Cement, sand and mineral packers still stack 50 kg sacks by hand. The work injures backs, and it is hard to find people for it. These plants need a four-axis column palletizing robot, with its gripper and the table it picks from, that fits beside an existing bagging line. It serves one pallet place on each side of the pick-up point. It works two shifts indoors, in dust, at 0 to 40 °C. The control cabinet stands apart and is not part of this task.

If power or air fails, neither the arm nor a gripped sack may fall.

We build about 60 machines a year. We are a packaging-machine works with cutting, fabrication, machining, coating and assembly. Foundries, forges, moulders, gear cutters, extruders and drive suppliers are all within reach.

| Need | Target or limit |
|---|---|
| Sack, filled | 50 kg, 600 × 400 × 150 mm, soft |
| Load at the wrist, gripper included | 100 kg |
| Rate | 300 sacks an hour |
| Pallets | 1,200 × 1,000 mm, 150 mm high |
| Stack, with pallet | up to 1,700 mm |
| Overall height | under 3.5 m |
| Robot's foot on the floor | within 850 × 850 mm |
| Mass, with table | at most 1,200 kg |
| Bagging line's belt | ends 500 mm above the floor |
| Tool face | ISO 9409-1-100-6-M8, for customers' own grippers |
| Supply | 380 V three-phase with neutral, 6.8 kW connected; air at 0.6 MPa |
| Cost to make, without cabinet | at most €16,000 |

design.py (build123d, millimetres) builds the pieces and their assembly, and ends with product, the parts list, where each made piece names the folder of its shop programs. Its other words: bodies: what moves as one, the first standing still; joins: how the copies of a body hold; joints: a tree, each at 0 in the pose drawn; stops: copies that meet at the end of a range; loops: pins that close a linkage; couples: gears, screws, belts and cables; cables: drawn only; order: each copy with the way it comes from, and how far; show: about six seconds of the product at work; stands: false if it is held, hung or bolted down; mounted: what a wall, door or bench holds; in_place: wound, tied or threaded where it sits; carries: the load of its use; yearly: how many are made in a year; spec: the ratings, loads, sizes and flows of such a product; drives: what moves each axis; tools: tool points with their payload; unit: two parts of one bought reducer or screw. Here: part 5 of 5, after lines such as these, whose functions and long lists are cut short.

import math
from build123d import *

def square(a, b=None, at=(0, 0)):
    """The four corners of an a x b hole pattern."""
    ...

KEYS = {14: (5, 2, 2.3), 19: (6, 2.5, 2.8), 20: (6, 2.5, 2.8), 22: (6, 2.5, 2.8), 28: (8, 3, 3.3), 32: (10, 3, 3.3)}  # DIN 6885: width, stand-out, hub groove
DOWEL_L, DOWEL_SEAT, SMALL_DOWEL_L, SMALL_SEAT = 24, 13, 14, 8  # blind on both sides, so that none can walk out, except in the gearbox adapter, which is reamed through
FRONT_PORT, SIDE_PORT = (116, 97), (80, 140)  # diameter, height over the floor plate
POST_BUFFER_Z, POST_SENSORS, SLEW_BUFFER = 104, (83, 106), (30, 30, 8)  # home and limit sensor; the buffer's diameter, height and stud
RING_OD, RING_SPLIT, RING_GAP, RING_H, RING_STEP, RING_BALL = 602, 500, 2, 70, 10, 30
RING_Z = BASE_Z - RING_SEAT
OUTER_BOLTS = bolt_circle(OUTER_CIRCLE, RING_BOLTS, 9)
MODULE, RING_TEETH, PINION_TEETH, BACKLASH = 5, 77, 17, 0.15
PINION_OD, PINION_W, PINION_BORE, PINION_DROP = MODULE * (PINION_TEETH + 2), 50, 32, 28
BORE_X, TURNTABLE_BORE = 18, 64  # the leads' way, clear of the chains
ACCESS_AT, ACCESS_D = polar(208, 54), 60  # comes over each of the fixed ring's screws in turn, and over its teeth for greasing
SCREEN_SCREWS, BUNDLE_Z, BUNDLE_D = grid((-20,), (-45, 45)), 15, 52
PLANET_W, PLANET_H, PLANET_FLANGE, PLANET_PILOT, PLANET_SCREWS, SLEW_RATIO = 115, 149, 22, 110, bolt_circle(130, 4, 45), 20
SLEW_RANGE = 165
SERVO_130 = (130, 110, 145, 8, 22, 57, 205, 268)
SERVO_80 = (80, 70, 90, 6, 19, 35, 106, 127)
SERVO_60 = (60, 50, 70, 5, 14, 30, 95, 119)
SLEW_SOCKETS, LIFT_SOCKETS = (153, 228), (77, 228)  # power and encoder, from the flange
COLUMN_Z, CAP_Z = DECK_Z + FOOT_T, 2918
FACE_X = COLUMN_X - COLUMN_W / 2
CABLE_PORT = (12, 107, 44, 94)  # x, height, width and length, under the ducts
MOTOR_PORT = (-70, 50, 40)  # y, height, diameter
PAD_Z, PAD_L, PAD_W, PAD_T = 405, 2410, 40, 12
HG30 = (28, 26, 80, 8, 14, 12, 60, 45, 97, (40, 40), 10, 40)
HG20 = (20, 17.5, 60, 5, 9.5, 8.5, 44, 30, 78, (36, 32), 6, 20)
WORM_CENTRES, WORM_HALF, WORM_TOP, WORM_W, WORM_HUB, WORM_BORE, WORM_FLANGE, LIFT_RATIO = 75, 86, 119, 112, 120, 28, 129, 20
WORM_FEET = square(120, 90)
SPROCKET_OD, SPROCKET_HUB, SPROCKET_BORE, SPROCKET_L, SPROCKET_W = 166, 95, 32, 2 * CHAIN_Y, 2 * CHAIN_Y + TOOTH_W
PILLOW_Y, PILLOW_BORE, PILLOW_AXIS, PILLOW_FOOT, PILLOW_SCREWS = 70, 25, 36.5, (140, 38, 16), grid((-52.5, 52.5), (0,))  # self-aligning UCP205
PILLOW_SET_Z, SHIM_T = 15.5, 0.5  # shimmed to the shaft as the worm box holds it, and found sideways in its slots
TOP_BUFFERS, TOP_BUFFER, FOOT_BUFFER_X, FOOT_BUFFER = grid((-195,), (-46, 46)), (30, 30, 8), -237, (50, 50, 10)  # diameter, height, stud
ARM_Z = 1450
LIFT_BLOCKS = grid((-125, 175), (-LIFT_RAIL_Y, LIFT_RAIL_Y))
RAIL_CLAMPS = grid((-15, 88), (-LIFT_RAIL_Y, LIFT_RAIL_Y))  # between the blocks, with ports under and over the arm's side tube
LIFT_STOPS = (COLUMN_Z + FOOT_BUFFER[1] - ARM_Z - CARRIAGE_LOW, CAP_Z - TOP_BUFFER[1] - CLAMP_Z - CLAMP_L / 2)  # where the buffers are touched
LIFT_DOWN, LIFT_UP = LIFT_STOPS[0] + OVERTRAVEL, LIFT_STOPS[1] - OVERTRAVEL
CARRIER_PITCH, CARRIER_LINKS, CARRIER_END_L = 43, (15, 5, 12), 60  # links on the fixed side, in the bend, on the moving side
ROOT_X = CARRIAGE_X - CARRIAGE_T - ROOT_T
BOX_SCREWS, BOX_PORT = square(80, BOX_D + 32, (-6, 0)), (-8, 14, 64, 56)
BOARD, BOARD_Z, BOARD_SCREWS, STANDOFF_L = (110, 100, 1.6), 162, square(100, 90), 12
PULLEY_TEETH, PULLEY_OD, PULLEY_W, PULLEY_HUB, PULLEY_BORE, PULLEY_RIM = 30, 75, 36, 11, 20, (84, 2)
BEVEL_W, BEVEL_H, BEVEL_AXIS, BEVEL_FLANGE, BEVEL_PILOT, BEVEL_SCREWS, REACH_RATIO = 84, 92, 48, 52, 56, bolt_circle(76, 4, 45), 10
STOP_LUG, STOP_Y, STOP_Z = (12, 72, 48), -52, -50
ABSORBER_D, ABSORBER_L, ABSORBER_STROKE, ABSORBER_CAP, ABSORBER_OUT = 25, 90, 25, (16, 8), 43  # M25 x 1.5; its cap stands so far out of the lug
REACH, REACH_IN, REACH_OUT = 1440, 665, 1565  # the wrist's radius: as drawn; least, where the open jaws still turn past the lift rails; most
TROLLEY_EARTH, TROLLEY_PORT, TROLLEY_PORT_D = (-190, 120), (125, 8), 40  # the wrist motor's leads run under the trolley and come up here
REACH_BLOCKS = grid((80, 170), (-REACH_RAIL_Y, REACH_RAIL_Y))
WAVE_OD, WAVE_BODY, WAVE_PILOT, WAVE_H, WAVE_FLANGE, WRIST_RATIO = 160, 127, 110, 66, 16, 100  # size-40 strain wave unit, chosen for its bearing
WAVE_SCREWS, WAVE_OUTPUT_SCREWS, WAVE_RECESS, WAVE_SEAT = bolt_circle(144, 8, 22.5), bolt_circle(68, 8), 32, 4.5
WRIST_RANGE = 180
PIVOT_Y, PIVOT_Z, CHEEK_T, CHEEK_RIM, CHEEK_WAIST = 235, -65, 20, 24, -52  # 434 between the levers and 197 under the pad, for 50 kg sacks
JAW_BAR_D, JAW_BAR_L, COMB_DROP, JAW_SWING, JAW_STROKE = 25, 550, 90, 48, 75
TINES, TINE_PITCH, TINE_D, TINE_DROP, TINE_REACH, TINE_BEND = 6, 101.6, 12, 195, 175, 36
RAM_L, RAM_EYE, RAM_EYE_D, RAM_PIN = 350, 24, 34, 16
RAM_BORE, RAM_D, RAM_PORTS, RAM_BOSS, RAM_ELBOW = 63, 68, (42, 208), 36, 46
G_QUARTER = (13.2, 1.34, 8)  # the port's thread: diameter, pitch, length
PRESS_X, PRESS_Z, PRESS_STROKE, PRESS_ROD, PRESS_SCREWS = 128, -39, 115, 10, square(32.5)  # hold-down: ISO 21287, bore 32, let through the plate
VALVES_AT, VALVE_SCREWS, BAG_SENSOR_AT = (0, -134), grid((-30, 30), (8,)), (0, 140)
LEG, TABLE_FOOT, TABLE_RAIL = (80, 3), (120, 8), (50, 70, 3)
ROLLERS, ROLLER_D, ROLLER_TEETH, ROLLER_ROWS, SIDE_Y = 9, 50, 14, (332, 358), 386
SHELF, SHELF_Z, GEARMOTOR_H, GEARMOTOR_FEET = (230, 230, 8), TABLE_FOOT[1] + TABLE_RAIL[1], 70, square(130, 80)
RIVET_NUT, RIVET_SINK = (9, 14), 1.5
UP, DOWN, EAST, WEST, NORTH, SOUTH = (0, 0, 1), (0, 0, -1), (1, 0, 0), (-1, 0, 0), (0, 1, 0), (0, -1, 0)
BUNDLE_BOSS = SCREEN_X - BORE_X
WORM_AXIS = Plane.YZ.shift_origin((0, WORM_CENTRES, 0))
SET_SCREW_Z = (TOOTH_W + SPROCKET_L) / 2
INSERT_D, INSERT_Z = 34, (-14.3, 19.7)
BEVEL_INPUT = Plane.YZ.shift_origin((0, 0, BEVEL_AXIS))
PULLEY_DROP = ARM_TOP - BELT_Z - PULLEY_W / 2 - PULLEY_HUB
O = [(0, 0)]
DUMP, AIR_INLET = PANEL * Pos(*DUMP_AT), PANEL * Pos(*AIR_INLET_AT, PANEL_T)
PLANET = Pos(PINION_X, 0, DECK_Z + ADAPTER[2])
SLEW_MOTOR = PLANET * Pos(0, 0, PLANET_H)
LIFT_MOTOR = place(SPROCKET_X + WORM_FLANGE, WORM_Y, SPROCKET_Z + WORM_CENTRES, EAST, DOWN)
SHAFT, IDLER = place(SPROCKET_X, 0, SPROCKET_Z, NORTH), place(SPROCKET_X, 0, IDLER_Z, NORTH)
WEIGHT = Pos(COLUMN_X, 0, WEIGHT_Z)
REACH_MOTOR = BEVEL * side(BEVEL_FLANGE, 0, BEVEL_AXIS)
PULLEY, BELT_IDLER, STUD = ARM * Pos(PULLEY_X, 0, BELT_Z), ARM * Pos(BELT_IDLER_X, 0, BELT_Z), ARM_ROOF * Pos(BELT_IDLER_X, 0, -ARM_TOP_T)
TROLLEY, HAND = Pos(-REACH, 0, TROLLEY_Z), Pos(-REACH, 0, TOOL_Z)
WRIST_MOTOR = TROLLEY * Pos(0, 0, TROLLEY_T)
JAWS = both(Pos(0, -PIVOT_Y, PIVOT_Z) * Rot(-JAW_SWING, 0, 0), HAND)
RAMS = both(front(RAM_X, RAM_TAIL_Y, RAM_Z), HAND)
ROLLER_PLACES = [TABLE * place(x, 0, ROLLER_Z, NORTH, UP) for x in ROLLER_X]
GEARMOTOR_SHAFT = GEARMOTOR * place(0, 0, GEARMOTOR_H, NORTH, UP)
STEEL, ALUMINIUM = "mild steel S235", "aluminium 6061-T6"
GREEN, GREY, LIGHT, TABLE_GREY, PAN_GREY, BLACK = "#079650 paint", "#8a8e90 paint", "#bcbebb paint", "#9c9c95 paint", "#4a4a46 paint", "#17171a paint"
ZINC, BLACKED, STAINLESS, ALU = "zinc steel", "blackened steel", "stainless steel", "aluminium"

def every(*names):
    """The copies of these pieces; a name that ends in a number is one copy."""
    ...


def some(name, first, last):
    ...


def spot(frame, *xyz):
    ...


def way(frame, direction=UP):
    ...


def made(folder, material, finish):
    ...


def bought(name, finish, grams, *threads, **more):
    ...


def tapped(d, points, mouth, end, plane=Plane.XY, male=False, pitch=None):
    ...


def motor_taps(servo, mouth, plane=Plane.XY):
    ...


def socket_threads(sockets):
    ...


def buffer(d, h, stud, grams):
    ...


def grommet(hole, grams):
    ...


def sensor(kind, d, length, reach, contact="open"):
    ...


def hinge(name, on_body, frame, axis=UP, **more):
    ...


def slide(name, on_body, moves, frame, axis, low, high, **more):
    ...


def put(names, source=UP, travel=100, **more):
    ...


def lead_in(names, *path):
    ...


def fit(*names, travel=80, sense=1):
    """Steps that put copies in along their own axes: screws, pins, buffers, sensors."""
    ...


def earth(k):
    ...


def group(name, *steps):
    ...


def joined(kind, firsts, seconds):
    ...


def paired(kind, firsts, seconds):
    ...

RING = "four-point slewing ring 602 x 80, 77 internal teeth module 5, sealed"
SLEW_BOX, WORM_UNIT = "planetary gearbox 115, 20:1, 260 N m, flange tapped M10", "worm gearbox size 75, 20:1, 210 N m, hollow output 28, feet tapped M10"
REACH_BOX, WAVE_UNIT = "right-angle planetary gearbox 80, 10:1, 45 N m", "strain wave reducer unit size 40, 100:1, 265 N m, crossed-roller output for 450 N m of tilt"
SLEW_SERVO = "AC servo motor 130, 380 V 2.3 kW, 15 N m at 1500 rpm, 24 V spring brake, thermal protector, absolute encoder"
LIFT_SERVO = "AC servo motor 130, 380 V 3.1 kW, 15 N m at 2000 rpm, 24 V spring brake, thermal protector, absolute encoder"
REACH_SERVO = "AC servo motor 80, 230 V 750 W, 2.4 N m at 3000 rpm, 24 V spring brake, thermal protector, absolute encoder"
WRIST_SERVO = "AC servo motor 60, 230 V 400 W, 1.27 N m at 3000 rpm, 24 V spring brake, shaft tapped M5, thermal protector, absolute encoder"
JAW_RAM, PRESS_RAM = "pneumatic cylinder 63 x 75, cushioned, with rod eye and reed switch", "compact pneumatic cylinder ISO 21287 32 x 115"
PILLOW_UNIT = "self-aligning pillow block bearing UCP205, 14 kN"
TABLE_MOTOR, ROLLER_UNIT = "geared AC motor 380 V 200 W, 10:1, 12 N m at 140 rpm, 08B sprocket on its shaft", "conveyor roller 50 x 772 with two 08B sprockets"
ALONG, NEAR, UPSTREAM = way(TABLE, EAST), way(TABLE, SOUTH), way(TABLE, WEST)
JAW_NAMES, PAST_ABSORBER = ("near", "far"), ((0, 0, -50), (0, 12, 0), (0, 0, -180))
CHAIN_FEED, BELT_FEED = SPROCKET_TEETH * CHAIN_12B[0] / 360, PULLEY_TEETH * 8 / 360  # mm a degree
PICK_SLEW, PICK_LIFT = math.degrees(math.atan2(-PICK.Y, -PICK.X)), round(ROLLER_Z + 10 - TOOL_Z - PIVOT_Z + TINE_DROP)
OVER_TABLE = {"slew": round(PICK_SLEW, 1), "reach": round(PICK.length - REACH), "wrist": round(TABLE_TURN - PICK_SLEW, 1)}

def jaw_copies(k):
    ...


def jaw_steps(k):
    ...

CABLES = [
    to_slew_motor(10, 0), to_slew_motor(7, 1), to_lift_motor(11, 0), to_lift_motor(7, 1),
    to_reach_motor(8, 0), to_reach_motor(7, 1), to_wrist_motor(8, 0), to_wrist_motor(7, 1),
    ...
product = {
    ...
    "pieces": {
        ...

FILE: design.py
        "Gripper beam": made("gripper_beam", ALUMINIUM, BLACK),
        "Gripper cheek": made("gripper_cheek", ALUMINIUM, ALU),
        "Jaw bar": made("jaw_bar", "stainless steel 304", STAINLESS),
        "Jaw crank": made("jaw_crank", ALUMINIUM, ALU),
        "Jaw lever": made("jaw_lever", ALUMINIUM, ALU),
        "Tine": made("tine", "stainless steel 304", STAINLESS),
        "Cylinder pivot": made("cylinder_pivot", "steel C45", BLACKED),
        "Press plate": made("press_plate", "stainless steel 304", STAINLESS),
        "Press pad": made("press_pad", "rubber NBR", "black rubber"),
        "Press bracket": made("press_bracket", "stainless steel 304", STAINLESS),
        "Table leg": made("table_leg", STEEL, TABLE_GREY),
        "Table foot": made("table_foot", STEEL, TABLE_GREY),
        "Lower rail": made("lower_rail", STEEL, TABLE_GREY),
        "Upper rail": made("upper_rail", STEEL, TABLE_GREY),
        "Cross rail": made("cross_rail", STEEL, TABLE_GREY),
        "Table side": made("table_side", STEEL, TABLE_GREY),
        "Table lip": made("table_lip", STEEL, TABLE_GREY),
        "End stop": made("end_stop", STEEL, TABLE_GREY),
        "Motor shelf": made("motor_shelf", STEEL, TABLE_GREY),
        "Table pan": made("table_pan", STEEL, PAN_GREY),
        "Guard wall": made("guard_wall", STEEL, PAN_GREY),
        "Chain case": made("chain_case", STEEL, TABLE_GREY),
        "Chain guard": made("chain_guard", STEEL, TABLE_GREY),
        "Sensor strip": made("sensor_strip", STEEL, BLACK),
        "Ring gear": bought(RING, "steel", 40000),
        "Outer race": bought(RING, "steel", 44000, tapped(16, OUTER_BOLTS, RING_H, RING_H - 34)),
        "Slew gearbox": bought(SLEW_BOX, "#8f8654 paint", 5600, motor_taps(SERVO_130, PLANET_H), tapped(10, PLANET_SCREWS, 0, PLANET_FLANGE)),
        "Slew gearbox output": bought(SLEW_BOX, "steel", 2600, tapped(12, O, 1 - PINION_DROP - PINION_W, -PINION_DROP - 18)),
        "Slew gearbox sun": bought(SLEW_BOX, "steel", 500),
        "Slew motor": bought(SLEW_SERVO, BLACK, 11000, socket_threads(SLEW_SOCKETS)),
        "Slew rotor": bought(SLEW_SERVO, "steel", 4000),
        "Worm box": bought(WORM_UNIT, "#c4c4c0 paint", 4600, tapped(10, WORM_FEET, WORM_HALF, WORM_HALF - 20, Plane.XZ), motor_taps(SERVO_130, WORM_FLANGE, WORM_AXIS)),
        "Worm wheel": bought(WORM_UNIT, BLACKED, 3200),
        "Worm": bought(WORM_UNIT, "steel", 1200),
        "Lift motor": bought(LIFT_SERVO, "#14182a paint", 11500, socket_threads(LIFT_SOCKETS)),
        "Lift rotor": bought(LIFT_SERVO, "steel", 4200),
        "Reach gearbox": bought(REACH_BOX, BLACK, 2200, tapped(6, BEVEL_SCREWS, 0, 12), motor_taps(SERVO_80, BEVEL_FLANGE, BEVEL_INPUT)),
        "Reach gearbox output": bought(REACH_BOX, "steel", 700, tapped(6, O, 1 - PULLEY_DROP - PULLEY_HUB - PULLEY_W, 19 - PULLEY_DROP - PULLEY_HUB - PULLEY_W)),
        "Reach gearbox input": bought(REACH_BOX, "steel", 150),
        "Reach motor": bought(REACH_SERVO, BLACK, 2200),
        "Reach rotor": bought(REACH_SERVO, "steel", 600),
        "Circular spline": bought(WAVE_UNIT, BLACKED, 2700),
        "Flexspline": bought(WAVE_UNIT, "steel", 1700, tapped(10, WAVE_OUTPUT_SCREWS, -WAVE_H, 20 - WAVE_H)),
        "Wave generator": bought(WAVE_UNIT, "steel", 600),
        "Wrist motor": bought(WRIST_SERVO, BLACK, 1200),
        "Wrist rotor": bought(WRIST_SERVO, "steel", 350, tapped(5, O, -SERVO_60[5], 15 - SERVO_60[5])),
        "Gearmotor": bought(TABLE_MOTOR, BLACK, 7500, tapped(8, GEARMOTOR_FEET, 0, 16)),
        "Gearmotor shaft": bought(TABLE_MOTOR, "steel", 1200),
        "Roller": bought(ROLLER_UNIT, "#e2e2df paint", 2200),
        "Roller axle": bought(ROLLER_UNIT, ZINC, 1050, tapped(8, O, SIDE_Y, SIDE_Y - 20), tapped(8, O, -SIDE_Y, 20 - SIDE_Y)),
        "Jaw cylinder": bought(JAW_RAM, ALU, 1300, tapped(G_QUARTER[0], [(0, RAM_PORTS[0])], -RAM_BOSS, G_QUARTER[2] + 3 - RAM_BOSS, Plane.YZ, pitch=G_QUARTER[1])),
        "Jaw rod": bought(JAW_RAM, "chrome", 850),
        "Check valve": bought("pilot-operated check valve G1/4, banjo for 6 mm hose, with hand bleed", "chrome", 70, tapped(G_QUARTER[0], O, 0, -G_QUARTER[2], male=True, pitch=G_QUARTER[1])),
        "Press cylinder": bought(PRESS_RAM, ALU, 520, tapped(6, PRESS_SCREWS, 0, 17)),
        "Press rod": bought(PRESS_RAM, "chrome", 160, tapped(8, O, -PRESS_ROD, 16 - PRESS_ROD)),
        "Valve block": bought("manifold with a 5/3 exhaust-centre and a 5/2 solenoid valve, 24 V 3 W a coil, and a sandwich regulator", "#deded8 paint", 950, tapped(5, VALVE_SCREWS, 0, 12)),
        "Filter-regulator": bought("filter-regulator G1/4 with gauge, 0.6 MPa", ALU, 400),
        "Dump valve": bought("lockable soft-start and exhaust valve G1/4, 24 V 3 W, with pressure switch and M12 socket", ALU, 550),
        "Lift rail": bought("profile rail HGR30 x 2400", "steel", 10700),
        "Lift block": bought("linear guide block HGH30CA with wipers", BLACKED, 880, tapped(8, square(*HG30[9]), HG30[7], HG30[7] - HG30[10])),
        "Rail clamp": bought("spring-applied pneumatic rail clamp for HGR30, for emergency braking with 1300 N, opened by 0.5 MPa, with adapter plate", BLACKED, 1000,
                             tapped(8, square(*HG30[9]), HG30[7], HG30[7] - HG30[10])),
        "Reach rail": bought("profile rail HGR20 x 1180", "steel", 2600),
        "Reach block": bought("linear guide block HGH20CA with wipers", BLACKED, 300, tapped(5, square(*HG20[9]), HG20[7], HG20[7] - HG20[10])),
        "Lift chain": bought("roller chain 12B-1, 292 links", BLACKED, 6400),
        "Drive sprocket": bought("hub sprocket 12B-1, 26 hardened teeth, bore 32, keyed in line as a pair", BLACKED, 2750,
                                 tapped(8, [(0, SET_SCREW_Z)], SPROCKET_HUB / 2, SPROCKET_BORE / 2 + KEYS[SPROCKET_BORE][2], Plane.YZ)),
        "Idler sprocket": bought("plate wheel 12B-1, 26 hardened teeth, bore 60, four holes", BLACKED, 1350),
        "Roller chain": bought("roller chain 08B-1, 30 links", BLACKED, 260),
        "Table chain": bought("roller chain 08B-1, 76 links", BLACKED, 660),
        "Belt": bought("toothed belt HTD 8M, 30 wide, steel cord, 2496 long", "black rubber", 480),
        "Belt pulley": bought("toothed pulley HTD 8M, 30 teeth, two flanges, bore 20", ALU, 440),
        "Belt idler": bought("toothed idler pulley HTD 8M, 30 teeth, two flanges, seats for two 6004", ALU, 340),
        "Belt clamp": bought("toothed clamp plate HTD 8M x 30", ALU, 100),
        "Head bearing inner": bought(PILLOW_UNIT, "steel", 130, tapped(6, [(0, PILLOW_SET_Z)], INSERT_D / 2, PILLOW_BORE / 2, Plane.YZ),
                                     tapped(6, [(0, PILLOW_SET_Z)], -INSERT_D / 2, -PILLOW_BORE / 2, Plane.XZ)),
        "Head bearing outer": bought(PILLOW_UNIT, "#2c3a55 paint", 680),
        "Bearing shim": bought("laminated steel shim for a UCP205, 0.5 peeled to suit", STAINLESS, 22),
        "Idler bearing inner": {"bought": "BEARING 6004"},
        "Idler bearing outer": {"bought": "BEARING 6004"},
        "Jaw bush": bought("flanged sintered bronze bush 25 x 30 x 23", "bronze", 48, material="sintered bronze"),
        "Guide sleeve": bought("flanged steel compression sleeve for M6, 8 x 10", ZINC, 4),
        "Wheel key": bought("parallel key DIN 6885 A 8 x 7 x 90", "steel", 38),
        "Sprocket key": bought("parallel key DIN 6885 A 10 x 8 x 63", "steel", 38),
        "Crank pin": bought("shoulder screw ISO 7379 16 x 25", BLACKED, 90, tapped(12, O, 0, -18, male=True)),
        "Tail washer": bought("large washer ISO 7093 M10", ZINC, 12),
        "Generator washer": bought("large washer DIN 440 M5", ZINC, 4),
        "Slew buffer": buffer(*SLEW_BUFFER, 45),
        "Top buffer": buffer(*TOP_BUFFER, 45),
        "Foot buffer": buffer(*FOOT_BUFFER, 160),
        "Reach buffer": bought("hydraulic shock absorber M25 x 1.5, stroke 25, 130 J", BLACKED, 280,
                               tapped(ABSORBER_D, O, ABSORBER_CAP[1] + ABSORBER_STROKE, ABSORBER_CAP[1] + ABSORBER_STROKE + ABSORBER_L, male=True, pitch=1.5)),
        "Absorber nut": bought("lock nut M25 x 1.5", BLACKED, 18, tapped(ABSORBER_D, O, 0, 8, pitch=1.5)),
        "Slew home sensor": sensor("inductive", 12, 55, 3),
        "Slew limit sensor": sensor("inductive", 12, 55, 4, "closed"),
        "Lift limit sensor": sensor("inductive", 12, 55, 4, "closed"),
        "Reach home sensor": sensor("all-metal inductive", 12, 30, 4),  # reads the aluminium belt post across 2 mm
        "Bag sensor": sensor("background-suppressing photoelectric", 18, 70, 300),
        "Small sensor nut": bought("lock nut M12 x 1", "chrome", 4, tapped(12, O, 0, 4, pitch=1)),
        "Large sensor nut": bought("lock nut M18 x 1", "chrome", 8, tapped(18, O, 0, 4, pitch=1)),
        "Socket": bought("heavy-duty bulkhead socket size 10B with grip frame, modular, 500 V, contacts to 40 A", "#2a2a2e paint", 240),
        "Air inlet": bought("push-in bulkhead fitting 8 mm, M16 x 1.5", "#b02020 plastic", 35, tapped(16, O, 0, -16, male=True, pitch=1.5)),
        "Motor plug": bought("keyed M23 servo plug, angled, 28 A", "black plastic", 120, tapped(23, O, 0, 12, pitch=1)),
        "Carrier end": bought(f"cable carrier 100 x 40, bend radius 70: an end bracket with {sum(CARRIER_LINKS) // 2} links of {CARRIER_PITCH}",
                              "black plastic", 90, material="PA6-GF30"),  # grams: the bracket alone
        "Conduit end": bought("flanged swivel fitting for corrugated conduit 54", "black plastic", 110, material="PA6"),
        "Release button": bought("push button 22 mm with collar, 24 V 3 A", "black plastic", 45, tapped(22, O, 0, -14, male=True, pitch=1)),
        "Button nut": bought("lock nut M22 x 1", "black plastic", 4, tapped(22, O, 0, 5, pitch=1)),
        "Base grommet": grommet(SIDE_PORT[0], 12),
        "Turntable grommet": grommet(TURNTABLE_BORE, 16),
        "Duct grommet": grommet(f"{CABLE_PORT[3]} x {CABLE_PORT[2]}", 10),
        "Motor grommet": grommet(MOTOR_PORT[2], 5),
        "Trolley grommet": grommet(TROLLEY_PORT_D, 8),
        "Access plug": bought(f"closed rubber grommet for a hole of {ACCESS_D}", "black rubber", 20, material="rubber EPDM"),
        "Box grommet": grommet(f"{BOX_PORT[2]} x {BOX_PORT[3]}", 11),
        "Earth lug": bought("ring lug M5 with toothed washer", "tinned copper", 3, material="copper"),
        "Earth clip": bought("cushioned cable clamp, P-clip 4 mm", ZINC, 3),
        "Lead clip": bought("cushioned twin cable clamp, P-clip 2 x 10 mm", ZINC, 8),
        "Bundle clamp": bought("rubber-lined split pipe clamp 52, boss M6", ZINC, 70, tapped(6, O, BUNDLE_BOSS, -BUNDLE_D / 2, Plane.YZ)),
        "Rivet nut": bought("blind rivet nut M6, countersunk head", ZINC, 4, tapped(6, O, -TABLE_RAIL[2] - 2, -RIVET_NUT[1]), set=True),
        "Lid nut": {"bought": "CLINCH M4"},
        "Pane stud": {"bought": "STUD M3x10"},
        "Pane nut": {"bought": "ISO10511 M3"},
        "Conduit nut": {"bought": "ISO4032 M5"},
        "Cable gland": {"bought": "GLAND M16"},
        "Gland nut": {"bought": "ISO4035 M16x1.5"},
        "Standoff": {"bought": f"STANDOFF M3x{STANDOFF_L}"},
        "Foot dowel": {"bought": f"ISO2338 12x{DOWEL_L}"},
        "Root dowel": {"bought": f"ISO2338 10x{DOWEL_L}"},
        "Head dowel": {"bought": f"ISO2338 8x{SMALL_DOWEL_L}"},
        "Tool dowel": {"bought": f"ISO2338 8x{SMALL_DOWEL_L}"},
        "Adapter dowel": {"bought": "ISO2338 8x20"},
        "Bearing washer": {"bought": "ISO7089 M10"},
        "Stud washer": {"bought": "ISO7089 M10"},
        # Screws are class 8.8, those of ring and slew gearbox 10.9 or better, and go in with threadlocker; take-up and jack screws have a nylon patch
        "Socket bracket screw": {"bought": "ISO4762 M6x12"},
        "Socket screw": {"bought": "ISO4762 M4x8"},
        "Dump valve screw": {"bought": "ISO4762 M5x55"},
        "Cable guard screw": {"bought": "ISO4762 M5x12"},
        "Bundle clamp screw": {"bought": "ISO7380 M6x10"},
        "Ring gear screw": {"bought": "ISO4762 M16x70"},
        "Turntable bolt": {"bought": "ISO4017 M16x45"},
        "Dog bolt": {"bought": "ISO4017 M16x60"},
        "Slew gearbox screw": {"bought": "ISO4762 M10x30"},
        "Adapter screw": {"bought": "ISO4762 M12x30"},
        "Pinion screw": {"bought": "ISO4762 M12x30"},
        "Slew motor screw": {"bought": "ISO4762 M8x25"},
        "Foot bolt": {"bought": "ISO4017 M16x40"},
        "Parking bolt": {"bought": "ISO4017 M12x40"},
        "Lift rail screw": {"bought": "ISO4762 M8x25"},
        "Duct screw": {"bought": "ISO7380 M5x8"},
        "Carrier post screw": {"bought": "ISO4762 M8x14"},
        "Carrier end screw": {"bought": "ISO4762 M6x10"},
        "Carrier spacer screw": {"bought": "ISO4762 M6x110"},
        "Head plate screw": {"bought": "ISO4762 M10x25"},
        "Head sunk screw": {"bought": "ISO10642 M10x30"},
        "Lift motor screw": {"bought": "ISO4762 M8x25"},
        "Sprocket set screw": {"bought": "ISO4026 M8x16"},
        "Shaft screw": {"bought": "ISO4762 M10x25"},
        "Bearing set screw": {"bought": "ISO4026 M6x6"},
        "Bearing bolt": {"bought": "ISO4017 M10x80"},
        "Idler sprocket screw": {"bought": "ISO4762 M6x20"},
        "Idler bracket screw": {"bought": "ISO4762 M10x25"},
        "Take-up screw": {"bought": "ISO4017 M10x160"},
        "Weight bolt": {"bought": "ISO4762 M8x140"},
        "Guide screw": {"bought": "ISO4762 M6x20"},
        "Lift block screw": {"bought": "ISO4762 M8x20"},
        "Keeper screw": {"bought": "ISO4762 M8x65"},
        "Carrier plate screw": {"bought": "ISO4762 M8x16"},
        "Root screw": {"bought": "ISO4762 M12x40"},
        "Jack screw": {"bought": "ISO4762 M6x50"},
        "Regulator screw": {"bought": "ISO4762 M4x70"},
        "Cover screw": {"bought": "ISO7380 M5x8"},
        "Reach rail screw": {"bought": "ISO4762 M5x20"},
        "Reach gearbox screw": {"bought": "ISO4762 M6x20"},
        "Reach motor screw": {"bought": "ISO4762 M6x16"},
        "Pulley screw": {"bought": "ISO4762 M6x16"},
        "Stud bolt": {"bought": "ISO4017 M10x25"},
        "Conduit plate screw": {"bought": "ISO7380 M6x20"},
        "Conduit end screw": {"bought": "ISO4762 M5x14"},
        "Conduit bolt": {"bought": "ISO4762 M5x16"},
        "Box screw": {"bought": "ISO4762 M6x12"},
        "Lid screw": {"bought": "ISO7380 M4x6"},
        "Board screw": {"bought": "ISO7380 M3x6"},
        "Reach block screw": {"bought": "ISO4762 M5x25"},
        "Belt post screw": {"bought": "ISO4762 M8x35"},
        "Belt clamp screw": {"bought": "ISO4762 M6x25"},
        "Boom screw": {"bought": "ISO4762 M8x60"},
        "Lead clip screw": {"bought": "ISO7380 M5x12"},
        "Wrist motor screw": {"bought": "ISO4762 M5x16"},

        "Wrist gear screw": {"bought": "ISO4762 M8x30"},
        "Generator screw": {"bought": "ISO4762 M5x16"},
        "Neck screw": {"bought": "ISO4762 M10x30"},
        "Wrist flange screw": {"bought": "ISO4762 M6x20"},
        "Tool screw": {"bought": "ISO4762 M8x25"},
        "Beam screw": {"bought": "ISO4762 M8x25"},
        "Cheek screw": {"bought": "ISO10642 M10x40"},
        "Lever set screw": {"bought": "ISO4026 M6x10"},
        "Tine set screw": {"bought": "ISO4026 M6x6"},
        "Press cylinder screw": {"bought": "ISO7380 M6x16"},
        "Press bracket screw": {"bought": "ISO7380 M6x16"},
        "Press plate screw": {"bought": "ISO7380 M8x16"},
        "Valve screw": {"bought": "ISO4762 M5x20"},
        "Tail screw": {"bought": "ISO4762 M10x70"},
        "Earth screw": {"bought": "ISO4762 M5x10"},
        "Clip screw": {"bought": "ISO4762 M5x10"},
        "Pan screw": {"bought": "ISO7380 M6x16"},
        "Axle screw": {"bought": "ISO7380 M8x16"},
        "Gearmotor screw": {"bought": "ISO4762 M8x20"},
        "Guard screw": {"bought": "ISO7380 M6x8"},
        "Strip screw": {"bought": "ISO7380 M6x12"},
    },
    "bodies": {
        "base": every("Floor plate"),
        "column": every("Outer race", "Turntable", "Turntable bolt", "Stop dog", "Dog bolt", "Slew gearbox", "Slew gearbox screw", "Slew motor", "Slew motor screw",
                        "Gearbox adapter", "Adapter screw", "Adapter dowel", "Access plug", "Cable guard", "Cable guard screw", "Bundle clamp", "Bundle clamp screw", "Parking bolt",
                        "Column foot", "Foot bolt", "Foot dowel", "Column front", "Column back", "Rail pad", "Limit cam", "Column cap", "Lift rail", "Lift rail screw", "Top buffer",
                        "Foot buffer", "Front duct", "Rear duct", "Duct screw", "Carrier post", "Carrier post screw", "Carrier end-1", "Carrier end screw", "Head plate",
                        "Head plate screw", "Head dowel", "Head sunk screw", "Worm box", "Lift motor", "Lift motor screw", "Motor plug", "Head bearing outer", "Bearing block",
                        "Bearing shim", "Bearing washer", "Bearing bolt", "Idler bracket", "Idler bracket screw", "Idler axle",
                        *some("Idler spacer", 1, 2), *some("Idler bearing inner", 1, 2), "Take-up screw",
                        "Turntable grommet", "Duct grommet", "Motor grommet", "Column cover", *some("Cover screw", 9, 16), "Earth lug-2", "Earth screw-2", "Earth clip-2", "Clip screw-2",
                        "Lift chain"),
        "slew pinion": every("Slew gearbox output", "Slew pinion", "Pinion washer", "Pinion screw"),
        "slew rotor": every("Slew rotor", "Slew gearbox sun"),
        "head shaft": every("Head shaft", "Worm wheel", "Wheel key", "Sprocket key", "Drive sprocket", "Sprocket set screw", "Shaft washer", "Shaft screw", "Head bearing inner", "Bearing set screw"),
        "lift rotor": every("Lift rotor", "Worm"),
        "chain idler": every("Idler hub", "Idler sprocket", "Idler sprocket screw", *some("Idler bearing outer", 1, 2)),
        "counterweight": every("Chain clamp-1", "Weight slab", "Weight bolt", "Weight guide", "Guide sleeve", "Guide screw"),
        "arm": every("Carriage plate", "Lift block", "Rail clamp", "Lift block screw", "Chain clamp-2", "Chain keeper", "Keeper screw", "Carrier plate", "Carrier plate screw",
                     "Carrier end-2", "Carrier spacer", "Carrier spacer screw", "Lift limit sensor", *some("Small sensor nut", 3, 4),
                     "Root plate", "Root screw", "Root dowel", "Arm top", "Rail plate", "Near wall", "Far wall", "Arm nose", "Stop lug", "Reach buffer", "Absorber nut",
                     "Jack lug", "Jack screw", "Side tube", "Side shield", "Filter-regulator", "Regulator screw", "Service cover", *some("Cover screw", 1, 8),
                     "Reach rail", "Reach rail screw", "Reach gearbox", "Reach gearbox screw", "Reach motor", "Reach motor screw", "Idler stud", "Stud washer", "Stud bolt",
                     *some("Idler bearing inner", 3, 4), "Idler spacer-3", "Pulley washer-2", "Pulley screw-2", "Belt", "Reach home sensor", "Conduit plate", "Conduit plate screw", "Conduit end-1",
                     "Conduit end screw", *some("Cable gland", 1, 13), *some("Gland nut", 1, 9), "Box floor", "Box shell", "Box lid", "Box screw", "Lid screw", "Lid nut", "Box pane",
                     "Pane stud", "Pane nut", "Box grommet", "Earth lug-3", "Earth screw-3", "Release button", "Button nut", "Standoff", "IO board", "Board screw"),
        "belt pulley": every("Belt pulley", "Reach gearbox output", "Pulley washer-1", "Pulley screw-1"),
        "reach rotor": every("Reach rotor", "Reach gearbox input"),
        "belt idler": every("Belt idler", *some("Idler bearing outer", 3, 4)),
        "trolley": every("Trolley", "Reach block", "Reach block screw", "Belt post", "Belt post screw", "Belt clamp", "Belt clamp screw", "Boom block", "Conduit boom", "Boom screw",
                         "Conduit end-2", "Conduit bolt", "Conduit nut", "Wrist motor", "Wrist motor screw", "Circular spline", "Wrist gear screw",
                         "Trolley grommet", "Lead clip", "Lead clip screw", "Earth lug-4", "Earth screw-4"),
        "wrist rotor": every("Wrist rotor", "Wave generator", "Generator washer", "Generator screw"),
        "gripper": every("Wrist flange", "Flexspline", "Wrist flange screw", "Tool dowel", "Tool screw", "Gripper plate", "Gripper beam", "Beam screw", "Gripper cheek", "Cheek screw",
                         "Wrist neck", "Neck screw", "Tool spigot", "Press bracket", "Press bracket screw",
                         "Jaw bush", "Cylinder pivot", "Tail washer", "Tail screw", "Press cylinder", "Press cylinder screw", "Valve block", "Valve screw", "Bag sensor-1", "Large sensor nut-1"),
        **{f"{name} jaw": jaw_copies(k) for k, name in enumerate(JAW_NAMES)},
        **{f"{name} barrel": [f"Jaw cylinder-{k + 1}", f"Check valve-{k + 1}"] for k, name in enumerate(JAW_NAMES)},
        **{f"{name} rod": [f"Jaw rod-{k + 1}"] for k, name in enumerate(JAW_NAMES)},
        "press plate": every("Press plate", "Press pad", "Press rod", "Press plate screw"),
        "table drive": every("Gearmotor shaft"),
        **{f"roller {k + 1}": [f"Roller-{k + 1}"] for k in range(ROLLERS)},
    },
    "joins": [  # MAG fillets, but for the butt seams of the column and of the arm's nose
        *joined("weld", ["Floor plate", "Base top"], ["Base rib", "Base front", "Base back", "Base side"]), *joined("weld", ["Base front", "Base back"], ["Base side"]),
        *joined("weld", ["Base top"], ["Stop post"]),
        *joined("weld", ["Column front"], ["Column back", "Rail pad", "Limit cam"]), *joined("weld", ["Column front", "Column back"], ["Column foot", "Column cap"]),
        *joined("weld", ["Arm top", "Rail plate"], ["Near wall", "Far wall", "Arm nose", "Root plate"]), *joined("weld", ["Near wall", "Far wall"], ["Root plate", "Arm nose"]),
        *joined("weld", ["Rail plate", "Near wall"], ["Stop lug"]), *joined("weld", ["Arm top"], ["Jack lug"]), *joined("weld", ["Side tube"], ["Root plate", "Side shield"]),
        *joined("weld", ["Box floor"], ["Box shell"]), *paired("weld", ["Table leg"], ["Table foot"]),
        *joined("weld", ["Table leg-1", "Table leg-3"], ["Lower rail-1", "Upper rail-1"]), *joined("weld", ["Table leg-2", "Table leg-4"], ["Lower rail-2", "Upper rail-2"]),
        *joined("weld", ["Table leg-1", "Table leg-2"], ["Cross rail-1", "Cross rail-3"]), *joined("weld", ["Table leg-3", "Table leg-4"], ["Cross rail-2", "Cross rail-4"]),
        *paired("weld", ["Table side"], ["Upper rail"]), *joined("weld", ["Table side"], ["Table lip", "End stop"]), *joined("weld", ["Lower rail-2"], ["Motor shelf"]),
        *joined("weld", ["Chain case"], ["Motor shelf", "Upper rail-2"]), *joined("weld", ["Table pan"], ["Guard wall"]),
        *joined("stake", ["Rivet nut-1", "Rivet nut-3"], ["Upper rail-1"]), *joined("stake", ["Rivet nut-2", "Rivet nut-4"], ["Upper rail-2"]),
        *joined("press", ["Turntable"], ["Foot dowel", "Adapter dowel"]), *joined("press", ["Column cap"], ["Head dowel"]), *joined("press", ["Carriage plate"], ["Root dowel"]),
        *joined("press", ["Wrist flange"], ["Tool dowel"]), *joined("glue", ["Press plate"], ["Press pad"]),
        *joined("press", ["Idler hub"], some("Idler bearing outer", 1, 2)), *joined("press", ["Belt idler"], some("Idler bearing outer", 3, 4)),
        *joined("press", ["Gripper cheek-1"], some("Jaw bush", 1, 2)), *joined("press", ["Gripper cheek-2"], some("Jaw bush", 3, 4)),
        *joined("press", ["Box shell"], ["Standoff", "Lid nut"]), *joined("press", ["Box lid"], ["Pane stud"]),
    ],
    "joints": [
        hinge("slew", "base", Pos(0, 0, RING_Z + RING_H / 2), moves="column", range=[-SLEW_RANGE, SLEW_RANGE]),
        slide("lift", "column", "arm", Pos(FACE_X - PAD_T, 0, ARM_Z), UP, LIFT_DOWN, LIFT_UP, after={"slew": -60}),  # goes right down only beside the table
        slide("reach", "arm", "trolley", TROLLEY, WEST, REACH_IN - REACH, REACH_OUT - REACH),
        hinge("wrist", "trolley", TROLLEY, moves="gripper", range=[-WRIST_RANGE, WRIST_RANGE]),
        hinge("slew pinion", "column", PLANET), hinge("slew rotor", "column", SLEW_MOTOR),
        hinge("head shaft", "column", SHAFT), hinge("lift rotor", "column", LIFT_MOTOR), hinge("chain idler", "column", IDLER),
        slide("counterweight", "column", "counterweight", WEIGHT, DOWN, LIFT_DOWN, LIFT_UP),
        hinge("belt pulley", "arm", PULLEY), hinge("reach rotor", "arm", REACH_MOTOR), hinge("belt idler", "arm", BELT_IDLER), hinge("wrist rotor", "trolley", WRIST_MOTOR),
        *[hinge(f"{name} jaw", "gripper", jaw, EAST, range=[0, JAW_SWING]) for name, jaw in zip(JAW_NAMES, JAWS)],
        *[hinge(f"{name} barrel", "gripper", ram, EAST) for name, ram in zip(JAW_NAMES, RAMS)],
        *[slide(f"{name} rod", f"{name} barrel", f"{name} rod", ram, UP, 0, JAW_STROKE) for name, ram in zip(JAW_NAMES, RAMS)],
        slide("hold-down", "gripper", "press plate", HAND * Pos(PRESS_X, 0), DOWN, 0, PRESS_STROKE),
        hinge("table drive", "base", GEARMOTOR_SHAFT),
        *[hinge(f"roller {k + 1}", "base", at) for k, at in enumerate(ROLLER_PLACES)],
    ],
    "stops": [
        {"joint": "lift", "at": round(LIFT_STOPS[0], 2), "between": ["Carriage plate-1", "Foot buffer-1"]},
        {"joint": "lift", "at": round(LIFT_STOPS[1], 2), "between": ["Chain clamp-2", "Top buffer-1"]},
        {"joint": "reach", "at": REACH_OUT - REACH, "between": ["Belt post-1", "Reach buffer-1"]},
        {"joint": "reach", "at": REACH_IN - REACH, "between": ["Belt post-1", "Reach buffer-2"]},
    ],
    "loops": [{"between": [f"{name} rod", f"{name} jaw"], "at": spot(ram, 0, 0, RAM_L), "axis": way(ram, EAST)} for name, ram in zip(JAW_NAMES, RAMS)],
    "couples": [
        {"follows": "slew pinion", "drive": "slew", "ratio": -RING_TEETH / PINION_TEETH, "between": ["Slew pinion-1", "Ring gear-1"]},
        {"follows": "slew rotor", "drive": "slew pinion", "ratio": SLEW_RATIO, "between": ["Slew gearbox sun-1", "Slew gearbox output-1"], "unit": True},
        *[{"follows": "head shaft", "drive": "lift", "ratio": 1 / CHAIN_FEED, "between": [f"Drive sprocket-{k}", "Chain clamp-2"], "belt": f"Lift chain-{k}"} for k in (1, 2)],
        {"follows": "lift rotor", "drive": "head shaft", "ratio": LIFT_RATIO, "between": ["Worm-1", "Worm wheel-1"], "unit": True},
        *[{"follows": "chain idler", "drive": "head shaft", "between": [f"Idler sprocket-{k}", f"Drive sprocket-{k}"], "belt": f"Lift chain-{k}"} for k in (1, 2)],
        *[{"follows": "counterweight", "drive": "head shaft", "ratio": CHAIN_FEED, "between": ["Chain clamp-1", f"Drive sprocket-{k}"], "belt": f"Lift chain-{k}"} for k in (1, 2)],
        {"follows": "belt pulley", "drive": "reach", "ratio": -1 / BELT_FEED, "between": ["Belt pulley-1", "Belt clamp-1"], "belt": "Belt-1"},
        {"follows": "reach rotor", "drive": "belt pulley", "ratio": REACH_RATIO, "between": ["Reach gearbox input-1", "Reach gearbox output-1"], "unit": True},
        {"follows": "belt idler", "drive": "belt pulley", "between": ["Belt idler-1", "Belt pulley-1"], "belt": "Belt-1"},
        {"follows": "wrist rotor", "drive": "wrist", "ratio": -WRIST_RATIO, "between": ["Wave generator-1", "Flexspline-1"], "unit": True},
        {"follows": f"roller {ROLLERS}", "drive": "table drive", "between": [f"Roller-{ROLLERS}", "Gearmotor shaft-1"], "belt": "Table chain-1"},
        *[{"follows": f"roller {k}", "drive": f"roller {k + 1}", "between": [f"Roller-{k}", f"Roller-{k + 1}"], "belt": f"Roller chain-{k}"} for k in range(ROLLERS - 1, 0, -1)],
    ],
    "drives": [
        {"joint": "slew", "by": ["Slew motor-1", "Slew rotor-1"], "rated": 1100, "peak": 2200, "speed": 90, "brake": True},  # the gearbox's 260 N m x 77 / 17
        {"joint": "lift", "by": ["Lift motor-1", "Lift rotor-1"], "rated": 2650, "peak": 5000, "speed": 800, "brake": True},  # the worm box's 210 N m on 79 mm
        {"joint": "reach", "by": ["Reach motor-1", "Reach rotor-1"], "rated": 580, "peak": 1500, "speed": 700, "brake": True},  # 2.4 N m x 10 x 0.93 on 38 mm; set to 700 of 1200 mm/s, for the wrist's bearing
        {"joint": "wrist", "by": ["Wrist motor-1", "Wrist rotor-1"], "rated": 80, "peak": 240, "speed": 180, "brake": True},  # 1.27 N m x 100 x 0.65
        *[{"joint": f"{name} rod", "by": [f"Jaw cylinder-{k + 1}", f"Jaw rod-{k + 1}"], "rated": 1870, "peak": 1870, "speed": 160} for k, name in enumerate(JAW_NAMES)],  # at 0.6 MPa
        {"joint": "hold-down", "by": ["Press cylinder-1", "Press rod-1"], "rated": 320, "peak": 320, "speed": 200},
        {"joint": "table drive", "by": ["Gearmotor-1", "Gearmotor shaft-1"], "rated": 12, "peak": 24, "speed": 840},
    ],
    "tools": [{"on": "Wrist flange-1", "at": spot(HAND, 0, 0, PIVOT_Z - TINE_DROP), "payload_kg": 100}],  # gripper included
    # Rails, all from the control cabinet, which stands apart on a 380 V 3-phase supply with neutral (6.8 kW); they end on the base's rear wall:
    #   380 V 3-phase, 16 A fused, through two safety contactors to drives 1 and 2 (400 V class) and the table's starter
    #   230 V, from one phase behind the same contactors to neutral, 10 A fused, to drives 3 and 4 (230 V class)
    #   24 V DC 10 A, to the four brakes (1, 1, 0.5 and 0.3 A), the dump valve and the I/O board (fused 2 A); air at 0.6 MPa, through the dump valve
    # Slew motor: drive 1, 5 A, 15 A peak; 4 x 1.5 mm2 and encoder cable, through the turntable to the slew plugs
    # Lift motor: drive 2, 7 A, 20 A peak; 4 x 2.5 mm2 and encoder cable, up the front duct
    # Reach and wrist motors: drives 3 and 4, 4 A and 2.8 A, 12 A peak; 4 x 0.75 mm2 and encoder cable each, by rear duct, carrier and box
    # Brakes: each on its drive's brake output, by a pair in its motor's cable
    # I/O board: 12 x 0.5 mm2 by the same way; to it go the lift limit and reach home sensors, the release button and the gripper's
    #   8-core cable, which serves the three valve coils, the two reed switches and the bag sensor
    # Slew home and limit sensors and the table's bag sensor: inputs, on the signal socket. Table motor: starter, 4 x 1.5 mm2
    # Dump valve: an output of the safety relay, and an input for its pressure switch; 5 x 0.34 mm2, on the signal socket
    # Earth: 4 mm2 from the power socket to the base's stud, and from there to those of column, table and arm, and on to the trolley's
    # Stop: the buttons on cabinet and fence, and the fence's door, open a two-channel safety relay (IEC 60204-1, category 1). The drives brake
    #   at peak torque (slew in 13 degrees, lift in 45 mm, reach in 20); after 0.4 s the contactors drop, all four brakes fall and the air is dumped,
    #   which shuts the rail clamps. The lift moves only while the dump valve's pressure switch reports enough air to hold them open.
    #   If the mains fail, the brakes fall at once and the drives' dynamic brakes short the windings
    # Limits: both sensors are normally closed, so a broken lead or a blown fuse trips them. The lift's goes to its drive's overtravel input, which
    #   brakes at once; the slew's holds its drive to a quarter speed, at which the buffer takes 30 J. The reach's absorbers get 29 J, and could take the 85 J of its motor's full speed
    # Air: without 24 V the jaws' valve vents both lines, and nothing moves. A check valve in each cylinder's port keeps a shut jaw shut even if a hose
    #   bursts; its button frees it by hand. Each jaw holds 157 N m; the rated bag and the hold-down (0.2 MPa) ask 57 at rest and 105 in the fastest move
    # Leads through the turntable are torsion cables for 360 degrees a metre; with the slack loop a metre of each is free, and takes 165
    "cables": CABLES,
    "order": [
        group("base", put("Floor plate"), put("Base rib"), put("Base top"), put("Base side-1", EAST), put("Base side-2", WEST), put("Base front", SOUTH), put("Base back", NORTH),
              put("Stop post")),
        put("@base"), *fit("Base grommet", travel=20),
        group("sockets", put("Socket bracket"), *fit("Socket"), *fit("Socket screw", "Air inlet", "Cable gland-14"), *fit(*some("Gland nut", 10, 11))),
        put("@sockets", NORTH), *fit("Socket bracket screw", "Dump valve"), *fit("Dump valve screw"), *earth(1),
        put(["Ring gear", "Outer race"], UP, 150), *fit("Ring gear screw", travel=120),
        group("chain idler", put("Idler hub"), put(["Idler bearing inner-1", "Idler bearing outer-1"], SOUTH), put(["Idler bearing inner-2", "Idler bearing outer-2"], NORTH),
              put("Idler sprocket-1", SOUTH), put("Idler sprocket-2", NORTH), *fit("Idler sprocket screw"), put("Idler axle", NORTH, 160), *fit(*some("Idler spacer", 1, 2))),
        group("slew drive", put("Gearbox adapter"), put(["Slew gearbox", "Slew gearbox output", "Slew gearbox sun"], UP, 120), *fit("Slew gearbox screw"), put("Slew pinion", DOWN),
              *fit("Pinion washer"), *fit("Pinion screw")),
        group("cable guard", put("Cable guard"), put("Bundle clamp", EAST), *fit("Bundle clamp screw")),
        group("turntable", put("Turntable"), *fit("Foot dowel"), *fit("Turntable grommet", "Access plug", travel=30), *earth(2), put("@cable guard"), *fit("Cable guard screw", travel=200),
              put("Idler bracket"), *fit("Idler bracket screw", travel=200), put("@chain idler", UP, 150),
              *fit("Take-up screw", travel=180)),  # set later with a ratchet, through the base's front port
        put("@turntable", UP, 200), put("Stop dog"), *fit("Turntable bolt", "Dog bolt", "Slew buffer", "Slew home sensor", "Slew limit sensor"), *fit(*some("Small sensor nut", 1, 2)),
        put("@slew drive", UP, 120), *fit("Adapter screw", "Adapter dowel"),
        group("counterweight", put("Chain clamp-1"), put("Weight slab-1", WEST), put("Weight slab-2", EAST), *fit("Weight bolt", travel=160),
              *fit("Weight guide"), *fit("Guide sleeve"), *fit("Guide screw")),
        # The parking bolts hold the counterweight from here until the chains are closed, and only then go to their stowing holes; one step here
        group("column", put("Column front"), put("Column back", EAST), put("Column foot", DOWN), put("Rail pad", WEST), put("Limit cam", NORTH), put("Column cap"),
              put("Lift rail", WEST), *fit("Lift rail screw"), *fit("Head dowel"), put("@counterweight", DOWN, 1800), *fit("Parking bolt")),
        put("@column", UP, 300), *fit("Foot bolt"), *fit("Foot buffer"), *fit("Duct grommet", "Motor grommet", travel=20),
        group("head shaft", put("Head shaft"), put(["Wheel key", "Sprocket key"], EAST), put("Drive sprocket-1", NORTH, 140), put("Drive sprocket-2", NORTH), *fit("Sprocket set screw"),
              put(["Head bearing inner", "Head bearing outer"], NORTH), *fit("Bearing set screw")),
        group("head", put("Head plate"), put(["Worm box", "Worm wheel", "Worm"]), *fit("Head sunk screw"), put("@head shaft", NORTH, 320), *fit("Shaft washer"), *fit("Shaft screw"),
              put("Bearing block", NORTH, 120), put("Bearing shim", NORTH, 120), *fit("Bearing washer"), *fit("Bearing bolt", travel=120)),
        put("@head"), *fit("Head plate screw", travel=260),
        put(["Lift motor", "Lift rotor"], EAST, 120), *fit("Lift motor screw", travel=300), put(["Slew motor", "Slew rotor"], UP, 120), *fit("Slew motor screw", travel=300),
        *fit("Motor plug", travel=20),
        # From the lowest up; the clamps are held open by air
        *[lead_in(copy, (0, 0, CAP_Z - 54 - ARM_Z - u), (-150, 0, 0))
          for copy, (u, _) in sorted(zip(every("Lift block", "Rail clamp"), LIFT_BLOCKS + RAIL_CLAMPS), key=lambda pair: pair[1])], *fit("Top buffer", travel=30),
        # A short length of each chain is laid in the counterweight's clamp on the bench, and linked to the rest at the hatches; one step here
        put("Chain keeper", WEST), {"put": every("Lift chain"), "in_place": "opened"},
        put("Chain clamp-2", WEST), *fit("Column cover"), *fit(*some("Cover screw", 9, 16)),
        group("carriage", put("Carriage plate"), *fit("Root dowel"), put("Carrier plate", NORTH), *fit("Carrier plate screw"), put("Carrier spacer", NORTH),
              put("Carrier end-2", NORTH), *fit("Carrier spacer screw", travel=130)),
        put("@carriage", WEST, 200), *fit("Lift block screw", "Keeper screw", "Lift limit sensor"), *fit("Small sensor nut-3"),
        group("belt idler", put("Belt idler"), put(["Idler bearing inner-3", "Idler bearing outer-3"], DOWN), put("Idler spacer-3"),
              put(["Idler bearing inner-4", "Idler bearing outer-4"]), put("Idler stud"), *fit("Pulley washer-2"), *fit("Pulley screw-2")),
        group("reach drive", put(["Reach gearbox", "Reach gearbox output", "Reach gearbox input"]), put(["Reach motor", "Reach rotor"], EAST), *fit("Reach motor screw", travel=150)),
        group("trolley", put("Trolley"), put(["Circular spline", "Flexspline", "Wave generator"], DOWN), *fit("Wrist gear screw"), put(["Wrist motor", "Wrist rotor"]),
              *fit("Wrist motor screw", travel=130), *fit("Generator washer"), *fit("Generator screw"), *fit("Trolley grommet", "Lead clip", travel=30), *fit("Lead clip screw"),
              put("Belt post"), *fit("Belt post screw"), put("Boom block", DOWN), put("Conduit boom", DOWN), *fit("Boom screw", travel=120),
              put("Conduit end-2"), *fit("Conduit bolt"), lead_in("Conduit nut", (0, 0, -10), (-150, 0, 0)), *earth(4)),
        group("arm", put("Rail plate"), put("Stop lug"), put("Near wall", SOUTH), put("Far wall", NORTH), put("Root plate", EAST), put("Arm nose", WEST, 150),
              group("arm top", put("Arm top"), put("Jack lug", DOWN)), put("@arm top"), put("Side tube", SOUTH), put("Side shield", NORTH),
              *[lead_in(f"{name}-{k + 1}", (90 * s, 0, 0), (0, -STOP_Y, 0), (0, 0, -120)) for name in ("Reach buffer", "Absorber nut") for k, s in enumerate((1, -1))],
              put("Reach rail", DOWN), *fit("Reach rail screw"), put("@reach drive"), *fit("Reach gearbox screw", travel=230),
              lead_in("Belt pulley", *PAST_ABSORBER), *fit("Pulley washer-1", travel=200), *fit("Pulley screw-1", travel=200),
              lead_in("@belt idler", *PAST_ABSORBER), *fit("Stud washer"), *fit("Stud bolt"), *fit("Jack screw", travel=220), {"put": every("Belt"), "in_place": "wound"},
              *[lead_in(f"Reach block-{k + 1}", (REACH + ROOT_X - x - 60, 0, 0), (0, 0, -100)) for k, (x, _) in enumerate(REACH_BLOCKS)],
              put("@trolley", DOWN, 280), *fit("Reach block screw"), lead_in("Belt clamp", (0, 30, 0), (0, 0, -40), (0, 20, 0), (150, 0, 0), (0, 0, -220)),
              *fit("Belt clamp screw", travel=220), *fit("Service cover"), *fit(*some("Cover screw", 1, 8)),
              put("Conduit plate"), *fit("Conduit plate screw"), put("Conduit end-1"),
              *fit("Conduit end screw", *some("Cable gland", 1, 2), *some("Cable gland", 12, 13), "Reach home sensor"), *fit("Small sensor nut-4")),
        put("Front duct", SOUTH), put("Rear duct", NORTH), *fit("Duct screw", travel=30),
        lead_in("@arm", (-22, 0, 0), (0, -10, 0), (-330, 0, 0)), *fit("Root screw", travel=60), *fit("Filter-regulator"), *fit("Regulator screw"),
        put("Wrist neck", DOWN), *fit("Neck screw", travel=130), group("flange", put("Wrist flange"), *fit("Tool dowel", sense=-1)), put("@flange", DOWN), *fit("Wrist flange screw"),
        group("gripper", put("Gripper plate"), put("Gripper beam", DOWN), *fit("Beam screw"), *fit("Gripper cheek"), *fit("Cheek screw", "Jaw bush"), put("Tool spigot"),
              put("Press bracket", DOWN), *fit("Press bracket screw"), put(["Press cylinder", "Press rod"], UP, 120),
              put("Valve block"), *fit("Press cylinder screw", "Valve screw", "Bag sensor-1", travel=100), *fit("Large sensor nut-1"), *jaw_steps(0), *jaw_steps(1)),
        put("@gripper", DOWN, 150), *fit("Tool screw"), group("hold-down", put("Press plate"), put("Press pad", DOWN)), put("@hold-down", DOWN), *fit("Press plate screw"),
        group("box", put("Box floor"), put("Box shell"), *fit("Standoff", sense=-1), *fit("Lid nut", travel=150), *fit(*some("Cable gland", 3, 11)),
              *fit(*some("Gland nut", 1, 9), travel=150), put("IO board", SOUTH, 150),
              *fit("Board screw", travel=150)),
        put("@box"), *fit("Box screw-2", "Box screw-4", travel=20), *fit("Box grommet", travel=20), *earth(3),
        group("lid", put("Box lid"), *fit("Pane stud", sense=-1), *fit("Box pane", "Release button"), *fit("Pane nut", "Button nut")),
        put("@lid", UP, 280), *fit("Box screw-1", "Box screw-3", "Lid screw", travel=30),
        group("carrier post", put("Carrier post"), *fit("Carrier end-1"), *fit("Carrier end screw")),
        put("@carrier post", NORTH), *fit("Carrier post screw", travel=60),
        group("table", put("Table foot"), put("Table leg"), put("Lower rail", UP, 400), put(some("Cross rail", 1, 2), UP, 400), put("Motor shelf"), put("Upper rail"), put(some("Cross rail", 3, 4)),
              put("Chain case", NEAR, 200),
              put("Table side"), put("Table lip", UPSTREAM), put("End stop", ALONG), *fit("Rivet nut", travel=30), *earth(5),
              put(["Gearmotor", "Gearmotor shaft"], NEAR, 900), *fit("Gearmotor screw", travel=40), group("pan", put("Table pan"), put("Guard wall", UP, 200)), put("@pan", UP, 300),
              *fit("Pan screw", travel=150), *[put([f"Roller-{k + 1}", f"Roller axle-{k + 1}"]) for k in range(ROLLERS)], *fit("Axle screw"),
              {"put": every("Roller chain", "Table chain"), "in_place": "opened"}, put("Chain guard", UP, 150), *fit("Guard screw"), *fit("Sensor strip"), *fit("Strip screw", "Bag sensor-2"),
              *fit("Large sensor nut-2")),
        put("@table", NEAR, 900),
    ],
    "show": [
        {"move": {**OVER_TABLE, "lift": -150, "table drive": 540}, "seconds": 0.7},
        {"move": {"lift": PICK_LIFT}, "seconds": 0.5},
        {"move": {"near rod": JAW_STROKE, "far rod": JAW_STROKE}, "seconds": 0.5},
        {"move": {"hold-down": 70, "lift": 250}, "seconds": 1},
        {"move": {"slew": -75, "reach": -520, "wrist": 75}, "seconds": 1.3},
        {"move": {"lift": -450}, "seconds": 1},
        {"move": {"near rod": 0, "far rod": 0, "hold-down": 0}, "seconds": 0.5},
        {"move": {"slew": 0, "lift": 0, "reach": 0, "wrist": 0}, "seconds": 1},
    ],
    "stands": False,
    "mounted": every("Floor plate", "Table foot"),
    "carries": [{"on": every("Tine"), "newtons": 680}],  # the rated 100 kg, less the gripper
    "spec": {"grams": 1_000_000,
             "volts": 380, "watts": 6800, "mates": [["Wrist flange-1", "PCD 100"]],
             "flows": [{"of": "air", "bar": 6, "in": spot(AIR_INLET, 0, 0, 26), "out": spot(AIR_INLET, 0, 0, -14), "bore": 6}],  # through the base's wall; the rest of its way is hose
             "loads": [{"on": "Wrist flange-1", "newtons": 1000, "way": list(DOWN), "at": spot(HAND, 0, 0, 0)}]},
}
